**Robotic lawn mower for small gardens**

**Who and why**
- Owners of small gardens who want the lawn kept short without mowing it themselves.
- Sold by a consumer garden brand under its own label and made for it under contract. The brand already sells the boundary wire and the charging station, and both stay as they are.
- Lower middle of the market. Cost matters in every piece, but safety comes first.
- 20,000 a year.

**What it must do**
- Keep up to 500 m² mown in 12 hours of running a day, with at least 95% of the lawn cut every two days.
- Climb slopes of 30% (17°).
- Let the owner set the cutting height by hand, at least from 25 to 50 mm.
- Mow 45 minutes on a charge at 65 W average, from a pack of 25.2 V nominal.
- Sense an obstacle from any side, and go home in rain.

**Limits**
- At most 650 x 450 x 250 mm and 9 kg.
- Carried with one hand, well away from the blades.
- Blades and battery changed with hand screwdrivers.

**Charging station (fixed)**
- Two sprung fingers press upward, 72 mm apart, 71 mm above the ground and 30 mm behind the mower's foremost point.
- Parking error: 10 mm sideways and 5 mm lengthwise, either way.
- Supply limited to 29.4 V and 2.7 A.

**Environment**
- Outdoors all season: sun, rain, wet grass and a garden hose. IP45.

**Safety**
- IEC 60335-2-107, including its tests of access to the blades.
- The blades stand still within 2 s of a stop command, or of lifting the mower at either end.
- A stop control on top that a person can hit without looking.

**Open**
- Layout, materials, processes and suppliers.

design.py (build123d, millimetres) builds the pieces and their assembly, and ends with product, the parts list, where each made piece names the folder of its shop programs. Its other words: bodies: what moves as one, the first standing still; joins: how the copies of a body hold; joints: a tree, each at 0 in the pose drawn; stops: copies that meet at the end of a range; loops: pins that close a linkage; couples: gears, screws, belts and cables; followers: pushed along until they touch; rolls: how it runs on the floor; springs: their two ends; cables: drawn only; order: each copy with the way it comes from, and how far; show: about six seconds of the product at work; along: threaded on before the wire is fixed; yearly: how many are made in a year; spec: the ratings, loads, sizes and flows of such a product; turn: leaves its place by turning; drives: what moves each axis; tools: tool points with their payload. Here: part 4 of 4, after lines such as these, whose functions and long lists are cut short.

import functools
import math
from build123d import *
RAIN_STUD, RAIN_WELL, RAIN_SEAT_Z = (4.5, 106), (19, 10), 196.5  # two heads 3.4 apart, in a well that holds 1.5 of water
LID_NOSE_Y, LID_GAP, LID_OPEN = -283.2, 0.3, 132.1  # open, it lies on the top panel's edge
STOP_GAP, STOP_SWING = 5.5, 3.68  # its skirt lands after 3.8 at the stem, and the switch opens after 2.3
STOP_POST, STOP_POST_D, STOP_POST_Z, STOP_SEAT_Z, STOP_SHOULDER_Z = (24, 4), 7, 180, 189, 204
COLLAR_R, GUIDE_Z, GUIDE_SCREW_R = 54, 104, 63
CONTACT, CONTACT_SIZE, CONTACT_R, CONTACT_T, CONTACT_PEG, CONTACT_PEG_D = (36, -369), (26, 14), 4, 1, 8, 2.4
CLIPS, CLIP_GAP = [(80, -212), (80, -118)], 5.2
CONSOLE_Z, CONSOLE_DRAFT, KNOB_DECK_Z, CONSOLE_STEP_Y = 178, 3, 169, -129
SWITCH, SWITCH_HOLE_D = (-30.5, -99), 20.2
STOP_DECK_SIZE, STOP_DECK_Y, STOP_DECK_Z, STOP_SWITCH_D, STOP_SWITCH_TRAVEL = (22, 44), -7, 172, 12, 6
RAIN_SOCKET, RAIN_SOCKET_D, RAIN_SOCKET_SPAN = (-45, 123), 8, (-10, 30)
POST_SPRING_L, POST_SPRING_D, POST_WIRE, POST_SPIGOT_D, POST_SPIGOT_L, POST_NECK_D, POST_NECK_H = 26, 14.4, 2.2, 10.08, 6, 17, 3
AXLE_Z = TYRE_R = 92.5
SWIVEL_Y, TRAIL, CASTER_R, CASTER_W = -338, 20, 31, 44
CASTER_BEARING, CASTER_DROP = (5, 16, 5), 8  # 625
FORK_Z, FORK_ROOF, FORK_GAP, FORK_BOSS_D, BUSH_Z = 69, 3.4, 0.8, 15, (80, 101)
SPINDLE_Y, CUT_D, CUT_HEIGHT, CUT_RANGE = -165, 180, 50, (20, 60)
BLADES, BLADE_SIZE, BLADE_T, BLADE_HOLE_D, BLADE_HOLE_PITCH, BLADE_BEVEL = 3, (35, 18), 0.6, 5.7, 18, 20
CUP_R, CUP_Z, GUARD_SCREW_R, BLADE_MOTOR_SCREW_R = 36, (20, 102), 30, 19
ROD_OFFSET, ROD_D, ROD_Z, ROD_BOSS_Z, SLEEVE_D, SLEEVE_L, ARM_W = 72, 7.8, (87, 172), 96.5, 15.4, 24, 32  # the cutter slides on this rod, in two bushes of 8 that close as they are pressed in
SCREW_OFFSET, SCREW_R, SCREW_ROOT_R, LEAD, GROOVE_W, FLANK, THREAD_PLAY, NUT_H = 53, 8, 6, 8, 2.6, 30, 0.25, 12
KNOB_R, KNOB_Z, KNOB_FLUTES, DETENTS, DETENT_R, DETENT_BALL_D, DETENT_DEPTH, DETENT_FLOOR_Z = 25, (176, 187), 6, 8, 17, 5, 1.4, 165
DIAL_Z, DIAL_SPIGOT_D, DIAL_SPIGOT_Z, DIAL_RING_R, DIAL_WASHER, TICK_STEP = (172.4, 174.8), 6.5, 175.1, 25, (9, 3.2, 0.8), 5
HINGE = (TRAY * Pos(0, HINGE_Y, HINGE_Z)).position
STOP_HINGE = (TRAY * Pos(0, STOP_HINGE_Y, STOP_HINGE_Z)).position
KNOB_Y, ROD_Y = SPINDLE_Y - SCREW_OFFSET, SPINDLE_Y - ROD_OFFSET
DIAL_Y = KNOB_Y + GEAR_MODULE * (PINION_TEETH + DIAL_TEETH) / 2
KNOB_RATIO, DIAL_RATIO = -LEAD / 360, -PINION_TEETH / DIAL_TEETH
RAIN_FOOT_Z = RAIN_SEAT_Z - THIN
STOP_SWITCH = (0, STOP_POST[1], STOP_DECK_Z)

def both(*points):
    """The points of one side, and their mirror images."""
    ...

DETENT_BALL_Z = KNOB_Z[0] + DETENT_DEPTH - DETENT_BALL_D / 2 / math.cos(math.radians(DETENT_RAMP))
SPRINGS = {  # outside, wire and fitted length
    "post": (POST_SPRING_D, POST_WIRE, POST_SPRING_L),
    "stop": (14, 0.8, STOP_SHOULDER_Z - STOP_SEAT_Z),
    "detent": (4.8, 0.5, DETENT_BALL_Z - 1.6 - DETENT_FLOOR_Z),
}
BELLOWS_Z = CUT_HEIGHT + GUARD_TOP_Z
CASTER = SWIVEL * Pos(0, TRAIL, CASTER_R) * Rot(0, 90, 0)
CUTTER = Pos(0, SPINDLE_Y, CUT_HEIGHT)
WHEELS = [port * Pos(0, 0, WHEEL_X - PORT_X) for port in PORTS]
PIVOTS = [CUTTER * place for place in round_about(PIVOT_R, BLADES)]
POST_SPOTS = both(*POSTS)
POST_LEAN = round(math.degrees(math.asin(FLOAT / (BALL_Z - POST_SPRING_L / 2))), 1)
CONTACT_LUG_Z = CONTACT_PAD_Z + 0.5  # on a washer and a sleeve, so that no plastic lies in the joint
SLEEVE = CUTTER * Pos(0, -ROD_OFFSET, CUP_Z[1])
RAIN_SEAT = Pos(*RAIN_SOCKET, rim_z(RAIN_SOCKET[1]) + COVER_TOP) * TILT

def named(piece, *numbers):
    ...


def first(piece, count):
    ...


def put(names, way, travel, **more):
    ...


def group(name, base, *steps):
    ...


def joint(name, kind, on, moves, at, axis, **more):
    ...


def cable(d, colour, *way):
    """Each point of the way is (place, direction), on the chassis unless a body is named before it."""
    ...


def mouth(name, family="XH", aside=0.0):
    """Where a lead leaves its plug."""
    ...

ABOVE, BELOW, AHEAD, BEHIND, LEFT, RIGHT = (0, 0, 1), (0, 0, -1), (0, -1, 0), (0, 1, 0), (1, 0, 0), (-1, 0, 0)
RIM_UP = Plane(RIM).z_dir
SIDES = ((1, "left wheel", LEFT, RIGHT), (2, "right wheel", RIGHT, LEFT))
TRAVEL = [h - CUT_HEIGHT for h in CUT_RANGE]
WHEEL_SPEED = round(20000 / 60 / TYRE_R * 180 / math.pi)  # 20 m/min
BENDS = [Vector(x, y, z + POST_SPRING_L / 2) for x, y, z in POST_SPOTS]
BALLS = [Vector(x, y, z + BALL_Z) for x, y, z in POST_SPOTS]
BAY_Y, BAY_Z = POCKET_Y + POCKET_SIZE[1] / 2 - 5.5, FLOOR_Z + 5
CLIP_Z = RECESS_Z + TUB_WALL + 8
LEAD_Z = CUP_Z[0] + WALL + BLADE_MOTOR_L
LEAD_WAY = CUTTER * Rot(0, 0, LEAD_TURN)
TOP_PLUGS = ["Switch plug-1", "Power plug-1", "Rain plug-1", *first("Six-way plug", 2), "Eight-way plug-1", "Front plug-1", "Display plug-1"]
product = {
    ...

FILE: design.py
    "joints": [
        *[joint(side, "hinge", "chassis", side, WHEELS[k - 1].position, LEFT) for k, side, *_ in SIDES],
        joint("caster", "turn-slide", "chassis", "caster fork", (0, SWIVEL_Y, BUSH_Z[0]), ABOVE, range={"slide": [-CASTER_DROP, 0], "turn": [-180, 180]}, lifted=True),
        joint("caster wheel", "hinge", "caster fork", "caster wheel", CASTER.position, LEFT),
        joint("knob", "hinge", "chassis", "knob", (0, KNOB_Y, KNOB_DECK_Z), ABOVE, range=sorted(t / KNOB_RATIO for t in TRAVEL), holds_by=["Detent ball-1", "Height knob-1"]),
        joint("dial", "hinge", "chassis", "dial", (0, DIAL_Y, DIAL_Z[0]), ABOVE),
        joint("detent", "slide", "chassis", "detent", (DETENT_R, KNOB_Y, DETENT_BALL_Z), ABOVE, range=[-DETENT_DEPTH, 0]),
        joint("cutting height", "slide", "chassis", "cutter", (SLEEVE * Pos(0, 0, -SLEEVE_L / 2)).position, ABOVE, range=TRAVEL),
        joint("spindle", "hinge", "cutter", "disc", (CUTTER * Pos(0, 0, CUP_Z[0])).position, ABOVE),
        *[joint(f"blade {k}", "hinge", "disc", f"blade {k}", at.position, ABOVE, holds_by="load") for k, at in enumerate(PIVOTS, 1)],
        # The posts bend every way, so that the shell floats sideways as far as lengthwise; these hinges give the lengthwise float only
        *[joint(f"post {k}", "hinge", "chassis", f"post {k}", at, LEFT, range=[-POST_LEAN, POST_LEAN], flexes=f"Post spring-{k}") for k, at in enumerate(BENDS, 1)],
        joint("shell float", "ball", "post 1", "shell", BALLS[0], ABOVE, range={"tilt": [-0.5, 0.5], "lean": [-POST_LEAN - 1, POST_LEAN + 1], "turn": [-1, 1]}),
        joint("lid", "hinge", "shell", "lid", HINGE, LEFT, range=[0, LID_OPEN], holds_by="hand"),  # shut, Magnet-2 and Magnet-3 hold it; open, its weight does
        joint("stop button", "hinge", "shell", "stop button", STOP_HINGE, LEFT, range=[-STOP_SWING, 0]),
        joint("stop switch", "slide", "chassis", "stop plunger", STOP_SWITCH, ABOVE, range=[-STOP_SWITCH_TRAVEL, 0]),
    ],
    "loops": [{"between": ["shell", f"post {k}"], "type": "ball", "at": list(at), "axis": list(ABOVE)} for k, at in enumerate(BALLS[1:], 2)],
    "couples": [
        {"follows": "cutting height", "drive": "knob", "ratio": KNOB_RATIO, "between": ["Motor cup-1", "Height screw-1"]},
        {"follows": "dial", "drive": "knob", "ratio": DIAL_RATIO, "between": ["Height dial-1", "Height knob-1"]},
    ],
    "followers": [
        {"joint": "detent", "between": ["Detent ball-1", "Height knob-1"], "toward": 1},
        {"joint": "stop switch", "between": ["Stop switch plunger-1", "Stop button-1"], "toward": 1},
    ],
    "stops": [
        {"joint": "cutting height", "at": TRAVEL[0], "between": ["Motor cup-1", "Screw clip-1"]},
        {"joint": "cutting height", "at": TRAVEL[1], "between": ["Motor cup-1", "Height screw-1"]},
        {"joint": "caster.slide", "at": -CASTER_DROP, "between": ["Stem clip-1", "Bush-2"]},
        {"joint": "caster.slide", "at": 0, "between": ["Caster fork-1", "Bush-1"]},
        {"joint": "lid", "at": LID_OPEN, "between": ["Lid-1", "Top panel-1"]},
        {"joint": "stop button", "at": -STOP_SWING, "between": ["Stop button-1", "Rim-1"]},
        {"joint": "stop button", "at": 0, "between": ["Stop washer-1", "Rim-1"]},
    ],
    "springs": [
        {"copy": "Bellows-1", "from": ["cutter", [0, SPINDLE_Y, BELLOWS_Z]], "to": ["chassis", [0, SPINDLE_Y, GUIDE_Z]]},
        {"copy": "Detent spring-1", "from": ["chassis", [DETENT_R, KNOB_Y, DETENT_FLOOR_Z]], "to": ["detent", [DETENT_R, KNOB_Y, DETENT_FLOOR_Z + SPRINGS["detent"][2]]]},
        *[{"copy": f"Stop spring-{k}", "from": ["shell", [*at, STOP_SEAT_Z]], "to": ["stop button", [*at, STOP_SHOULDER_Z]]} for k, at in enumerate(both(STOP_POST), 1)],
        *[{"copy": f"Post {part}-{k}", "from": ["chassis", [x, y, z]], "to": [f"post {k}", [x, y, z + POST_SPRING_L]]} for part in ("spring", "boot") for k, (x, y, z) in enumerate(POST_SPOTS, 1)],
    ],
    "drives": [
        *[{"joint": side, "by": [f"Gearmotor-{k}", f"Gearmotor shaft-{k}"], "rated": 4.5, "peak": 7, "speed": WHEEL_SPEED} for k, side, *_ in SIDES],
        {"joint": "spindle", "by": ["Blade motor-1", "Blade motor shaft-1"], "rated": 0.13, "peak": 0.19, "speed": 2900 * 6},
    ],
    "tools": [{"on": "Blade disc-1", "at": list(CUTTER.position), "payload_kg": 0}],
    "rolls": {"along": list(AHEAD), "wheels": [["left wheel", "Tyre-1"], ["right wheel", "Tyre-2"], ["caster wheel", *first("Caster half", 2)]]},
    # Supply rails
    #   Pack     25.2 V (21 to 29.4) from the battery, through a 7 A fuse and the power switch; 2.6 A mowing, 7 A peak.
    #   Drives   the pack's voltage behind relay K1, whose coil is fed through the stop switch; after a stop the controller keeps it off.
    #            100 ohm fill the rail before K1 closes. The controller reads its current, and its voltage, which shows a welded contact.
    #   5 V      0.5 A from the step-down converter, on pack or station: relays, buzzer, the motors' encoders and Hall sensors.
    #   3.3 V    0.15 A from the regulator: controller, accelerometer, and the display and front boards.
    #   Charge   from the nose contacts, through a FET, a diode and the fuse into the pack; the station limits it to 29.4 V and 2.7 A.
    #            The FET is off unless the controller holds it on: from 0 to 45 C at the pack's thermistor, until the pack is full.
    # Loads and inputs
    #   Wheel motors   a DRV8871 each (1.35 A rated, limited to 2 A); motor and encoder share a six-core lead.
    #   Blade motor    DRV8316C (2 A rated, limited to 3 A); phases and Hall sensors share an eight-core lead.
    #   Blade brake    relay K2 drops with K1, on a stop or without power, and shorts the phases through 1.5 ohm each: the disc stands in 1.2 s.
    #   Display board  LCD, keys, the stop switch's two leads and the sensor of lengthwise bumps, on an eight-core lead.
    #   Front board    boundary coils, lift sensor and the sensor of bumps on the flanks, on a six-core lead.
    #   Rain studs     two leads to the sealed socket in the cover, and a two-core lead from there to an analogue input.
    # The leads of power switch, display board and rain socket lie in loops, long enough for the cover to lie beside the tub.
    # A sheathed lead is drawn as one cable, whatever its cores
    "cables": [
        cable(4.5, "red", ((-45, BAY_Y - 4.2, BAY_Z + 3), (1, 0.5, 0)), ((-20, BAY_Y, BAY_Z), LEFT), ((26, BAY_Y, BAY_Z - 1), LEFT), (mouth("battery", "VH"), ABOVE)),
        *[cable(1.4, "red", ((x, STOP_SWITCH[1], STOP_DECK_Z - 22), BELOW), ((x / 2 - 4, -10, 136), (-0.3, -1, 0)), (mouth("stop", aside=-x / 2), ABOVE)) for x in (2.5, -2.5)],
        cable(4, "red", ((*SWITCH, CONSOLE_Z - 21), BELOW), ((-50, -96, 112), (-1, 0, -0.4)), ((-108, -64, 98), (-0.1, 1, -0.2)), ((-72, -34, 90), LEFT), ((-12, -6, 108), (0.3, 1, 0.4)),
              ((0, 50, 121), (0.3, 1, 0)), ((17, 87, 123), (0.3, 1, 0)), (mouth("switch", "VH"), BELOW)),
        cable(4, "black", ((37, 12.7, AXLE_Z + 12.7), (-0.5, 1, 0.6)), ((16, 30, 114), (-1, 0.5, 0)), (mouth("left wheel"), BELOW)),
        cable(4, "black", ((-37, 12.7, AXLE_Z + 12.7), (0, 1, 1.4)), ((-32, 26, 112), (0.5, 1, 0)), (mouth("right wheel"), BELOW)),
        cable(4.5, "black", ("cutter", (LEAD_WAY * Pos(0, 12, LEAD_Z)).position, (0.6, 0.8, 1)), ("cutter", (LEAD_WAY * Pos(0, CUP_R + 4, LEAD_Z + 13)).position, (0.5, 1, 0)),
              ((24, -50, 100), (-0.1, 1, 0)), ((20, 16, 121), (0.2, 1, 0.1)), (mouth("spindle"), BELOW)),
        cable(3.5, "light grey", (mouth("display end", "PH"), BELOW), ((-12, -50, 122), (-1, -0.1, -0.2)), ((-80, -42, 120), (-1, 0.4, 0)), ((-108, 0, 119), BEHIND), ((-110, 56, 108), (0, 1, -0.2)),
              ((-96, 72, 105), LEFT), ((-80, 52, 109), (0.4, -1, 0.1)), ((-63, 38, 111), (1, -0.2, 0)), (mouth("display", "PH"), BELOW)),
        cable(3.5, "light grey", (mouth("front end", "PH"), ABOVE), ((0, -289, 115), BEHIND), ((-35, -255, 102), (-1, 0.4, -0.2)), *[((-x, y, CLIP_Z), BEHIND) for x, y in CLIPS],
              ((-80, -50, 105), (0, 1, 0.3)), ((-78, 0, 118), BEHIND), ((-66, 66, 116), (0.25, 1, -0.1)), (mouth("front", "PH"), BELOW)),
        *[cable(2, colour, ((x, CONTACT[1] + 11.5, CONTACT_LUG_Z + 1.7), (0, 1, 0.05)), ((x * 0.9, -335, 80 + lift), BEHIND), ((45 + lift, -285, 84), (0.6, 1, 0.2)), ((62 + lift, -258, 93), (0.5, 1, 0.1)),
                *[((u, y, CLIP_Z + lift), BEHIND) for u, y in CLIPS], ((78, 0, 118 + lift), BEHIND), ((69 + lift, 76, 118), (-0.1, 1, 0)), (mouth("charger", "VH", lift), BELOW))
          for (x, _), colour, lift in zip(both(CONTACT), ("red", "black"), (2, -2))],
        *[cable(1.4, "yellow", ("shell", (x, RAIN_STUD[1] - 11.5, RAIN_FOOT_Z - 1.7), AHEAD), ("shell", (x, RAIN_STUD[1] - 26, RAIN_FOOT_Z - 16), BELOW), ((x / 2 - 14, 84, 150), (-0.6, 0.8, 0)),
                ((x / 2 - 32, 102, 168), (-0.2, 0.2, 1)), ((x / 4 - 40, 112, 181), (-0.5, 1, 0)), ((RAIN_SEAT * Pos(x / 4, 0, RAIN_SOCKET_SPAN[1])).position, BELOW)) for x, _ in both(RAIN_STUD)],
        cable(2.5, "yellow", ((RAIN_SEAT * Pos(0, 0, RAIN_SOCKET_SPAN[0])).position, BELOW), ((-62, 124, 104), (-0.6, 0.2, -1)), ((-48, 134, 78), LEFT), ((46, 134, 78), LEFT), ((62, 131, 96), ABOVE),
              ((44, 127, 114), RIGHT), ((0, 114, 115), (-1, -0.5, 0)), (mouth("rain"), BELOW)),
    ],
    "order": [
        {"put": ["Tub-1"]},
        put("Nose plate-1", AHEAD, 20),
        put("Bush-1", BELOW, 50),
        put("Bush-2", ABOVE, 30),
        put("Guide rod-1", ABOVE, 20),
        *[step for k in (1, 2) for step in (
            group(f"contact {k}", f"Contact-{k}", put(f"Contact stud-{k}", ABOVE, 20), put(f"Contact sleeve-{k}", ABOVE, 20), put(f"Contact O-ring-{k}", ABOVE, 20)), put(f"@contact {k}", BELOW, 40))],
        put(first("Contact washer", 2), ABOVE, 50),
        put(first("Ring lug", 2), ABOVE, 50),
        put(first("Lock nut", 2), ABOVE, 50),
        group("cutter", "Motor cup-1", put("Bush-3", BELOW, 20), put("Bush-4", ABOVE, 20), put("Motor O-ring-1", ABOVE, 90), put(["Blade motor-1", "Blade motor shaft-1"], ABOVE, 110), put(first("Motor screw", 4), BELOW, 30),
              put("Blade hub-1", BELOW, 30), put("Hub washer-1", BELOW, 10), put("Hub screw-1", BELOW, 20), put("Set screw-1", LEFT, 40),
              put("Height screw-1", ABOVE, 50, lead=LEAD, at=[0, KNOB_Y, 0]), put("Screw clip-1", AHEAD, 25), put("Screw O-ring-1", ABOVE, 20)),
        put("Bellows-1", ABOVE, 80),
        group("guide", "Cup guide-1", put("Guide pin-1", ABOVE, 20)),
        put("@guide", ABOVE, 90),
        put(first("Guide screw", 4), ABOVE, 60),
        put("@cutter", ABOVE, 110),
        # Each gearmotor's shaft is drawn into its bearing by the thread in its end, against a sleeve on the inner ring; the seal follows.
        *[step for k, side, out, back in SIDES for step in (
            group(f"{side} drive", f"Motor flange-{k}", put([f"Wheel bearing outer-{k}", f"Wheel bearing inner-{k}"], back, 20), put([f"Gearmotor-{k}", f"Gearmotor shaft-{k}"], back, 50),
                  *[put(named(piece, *range(4 * k - 3, 4 * k + 1)), out, 45) for piece in ("Bonded seal", "Gearbox screw")], put(f"Lip seal-{k}", out, 35), put(f"Flange O-ring-{k}", back, 120)),
            put(f"@{side} drive", out, 120),
            put(named("Flange screw", *range(4 * k - 3, 4 * k + 1)), out, 45))],
        group("caster wheel", "Caster half-1", put("Caster half-2", RIGHT, 20), *[put([f"Caster bearing outer-{k}", f"Caster bearing inner-{k}"], out, 20) for k, _, out, _ in SIDES],
              *[put(f"Axle shim-{k}", out, 10) for k, _, out, _ in SIDES]),
        group("caster", "Caster fork-1", put("Caster stem-1", ABOVE, 20), put("Lift magnet-1", ABOVE, 10), put("@caster wheel", BELOW, 60), put("Caster axle-1", RIGHT, 65), put("Axle clip-1", BELOW, 20)),
        put("@caster", BELOW, 90),
        put("Stem clip-1", AHEAD, 15),
        put("Stem cap-1", ABOVE, 30),
        group("front board", "Front board-1", put("Front plug-2", ABOVE, 15)),
        group("main board", "Main board-1", put(TOP_PLUGS, ABOVE, 20), put("Battery plug-1", BELOW, 20)),
        put("@front board", ABOVE, 40),
        put("@main board", ABOVE, 60),
        put(first("Board screw", 6), ABOVE, 60),
        group("display", "Display board-1", put("LCD-1", ABOVE, 15), put(["Display plug-2", "Stop plug-1"], BELOW, 15)),
        group("cover", "Cover-1", put(["Power switch gasket-1", "Stop switch gasket-1", "Socket gasket-1"], ABOVE, 10), put(["Window-1", "Power switch-1"], ABOVE, 30),
              put(["Rain socket-1", "Breather-1"], RIM_UP, 30), put("Socket nut-1", -RIM_UP, 20), put(["Stop switch-1", "Stop switch plunger-1"], ABOVE, 35),
              put("Key mat-1", BELOW, 70), put("@display", BELOW, 70), put(named("Board screw", 7, 8, 9, 10), BELOW, 70),
              put("Cover seal-1", BELOW, 20), put(first("Post foot", 4), ABOVE, 20), put(first("Post screw", 4), ABOVE, 30), put(first("Post spring", 4), ABOVE, 20), put(first("Ball stud", 4), ABOVE, 20), put(first("Post boot", 4), ABOVE, 55)),
        # The cover lies on its back at the tub's right side while its three leads are plugged into the main board.
        put("@cover", ABOVE, 90),
        put(named("Bonded seal", 9, 10, 11, 12), ABOVE, 30),
        put(first("Cover screw", 12), ABOVE, 40),
        put("Detent spring-1", ABOVE, 20),
        put("Detent ball-1", ABOVE, 20),
        put("Height dial-1", ABOVE, 20),
        put("Dial washer-1", ABOVE, 10),
        put("Dial screw-1", ABOVE, 20),
        put("Height knob-1", ABOVE, 20),
        put("Knob screw-1", ABOVE, 20),
        put("Battery-1", BELOW, 40),
        group("hatch", "Hatch-1", put("Hatch gasket-1", ABOVE, 10)),
        put("@hatch", BELOW, 20),
        put(first("Hatch screw", 6), BELOW, 25),
        put("Blade guard-1", BELOW, 40),
        put(first("Guard screw", 3), BELOW, 45),
        group("disc", "Blade disc-1", put(first("Insert", BLADES), BELOW, 15), put(first("Blade", BLADES), BELOW, 15), put(first("Blade screw", BLADES), BELOW, 15)),
        put("@disc", BELOW, 35),
        put("Centre plate-1", BELOW, 25),
        put(first("Disc screw", 3), BELOW, 35),
        *[step for k, side, out, _ in SIDES for step in (
            group(f"{side} with tyre", f"Wheel-{k}", put(f"Tyre-{k}", out, 50)), put(f"@{side} with tyre", out, 40), put(f"Wheel washer-{k}", out, 25), put(f"Wheel screw-{k}", out, 30), put(f"Wheel trim-{k}", out, 30))],
        group("lid", "Lid-1", put("Magnet-3", BELOW, 10)),
        group("rim", "Rim-1", put(named("Magnet", 1, 4), BELOW, 20), put("Magnet-2", ABOVE, 20), put(first("Stop spring", 2), ABOVE, 30), put("Stop button-1", ABOVE, 45),
              *[put(f"Hinge pin-{k + 2}", out, 13) for k, _, out, _ in SIDES], put(named("Hinge clip", 3, 4), ABOVE, 15), put(first("Stop washer", 2), BELOW, 20), put(first("Stop screw", 2), BELOW, 25),
              put("@lid", ABOVE, 50), *[put(f"Hinge pin-{k}", out, 13) for k, _, out, _ in SIDES], put(first("Hinge clip", 2), ABOVE, 15)),
        group("top panel", "Top panel-1", put(first("Rain stud", 2), ABOVE, 25), put(named("Ring lug", 3, 4), BELOW, 20), put(named("Lock nut", 3, 4), BELOW, 20)),
        group("shell", "Shell-1", put(first("Socket grommet", 4), BELOW, 90), put("@rim", ABOVE, 60), put("@top panel", ABOVE, 60), put(first("Panel screw", 8), BELOW, 110)),
        put("@shell", ABOVE, 130),
    ],
    "show": [
        {"move": {"lid": LID_OPEN}, "seconds": 0.8},
        {"move": {"knob": TRAVEL[0] / KNOB_RATIO}, "seconds": 1.2},
        {"move": {"lid": 0}, "seconds": 0.6},
        {"move": {"roll": 500, "spindle": -3600}, "seconds": 2, "steady": True},
        {"move": {"post 1": -POST_LEAN, "spindle": -4320}, "seconds": 0.4},
        {"move": {"post 1": 0, "roll": 300, "caster.turn": 180, "spindle": -6120}, "seconds": 1},
        {"move": {"left wheel": 120, "right wheel": -120, "caster.turn": 90, "spindle": -7200}, "seconds": 0.6},
        {"move": {"stop button": -STOP_SWING, "spindle": -7560}, "seconds": 0.5},
    ],
    "spec": {
        "size": [395, 580, 210],
        "grams": 8000,
        "volts": 25.2, "watts": 65, "ip": 45, "run_hours": 0.75,
    },
}
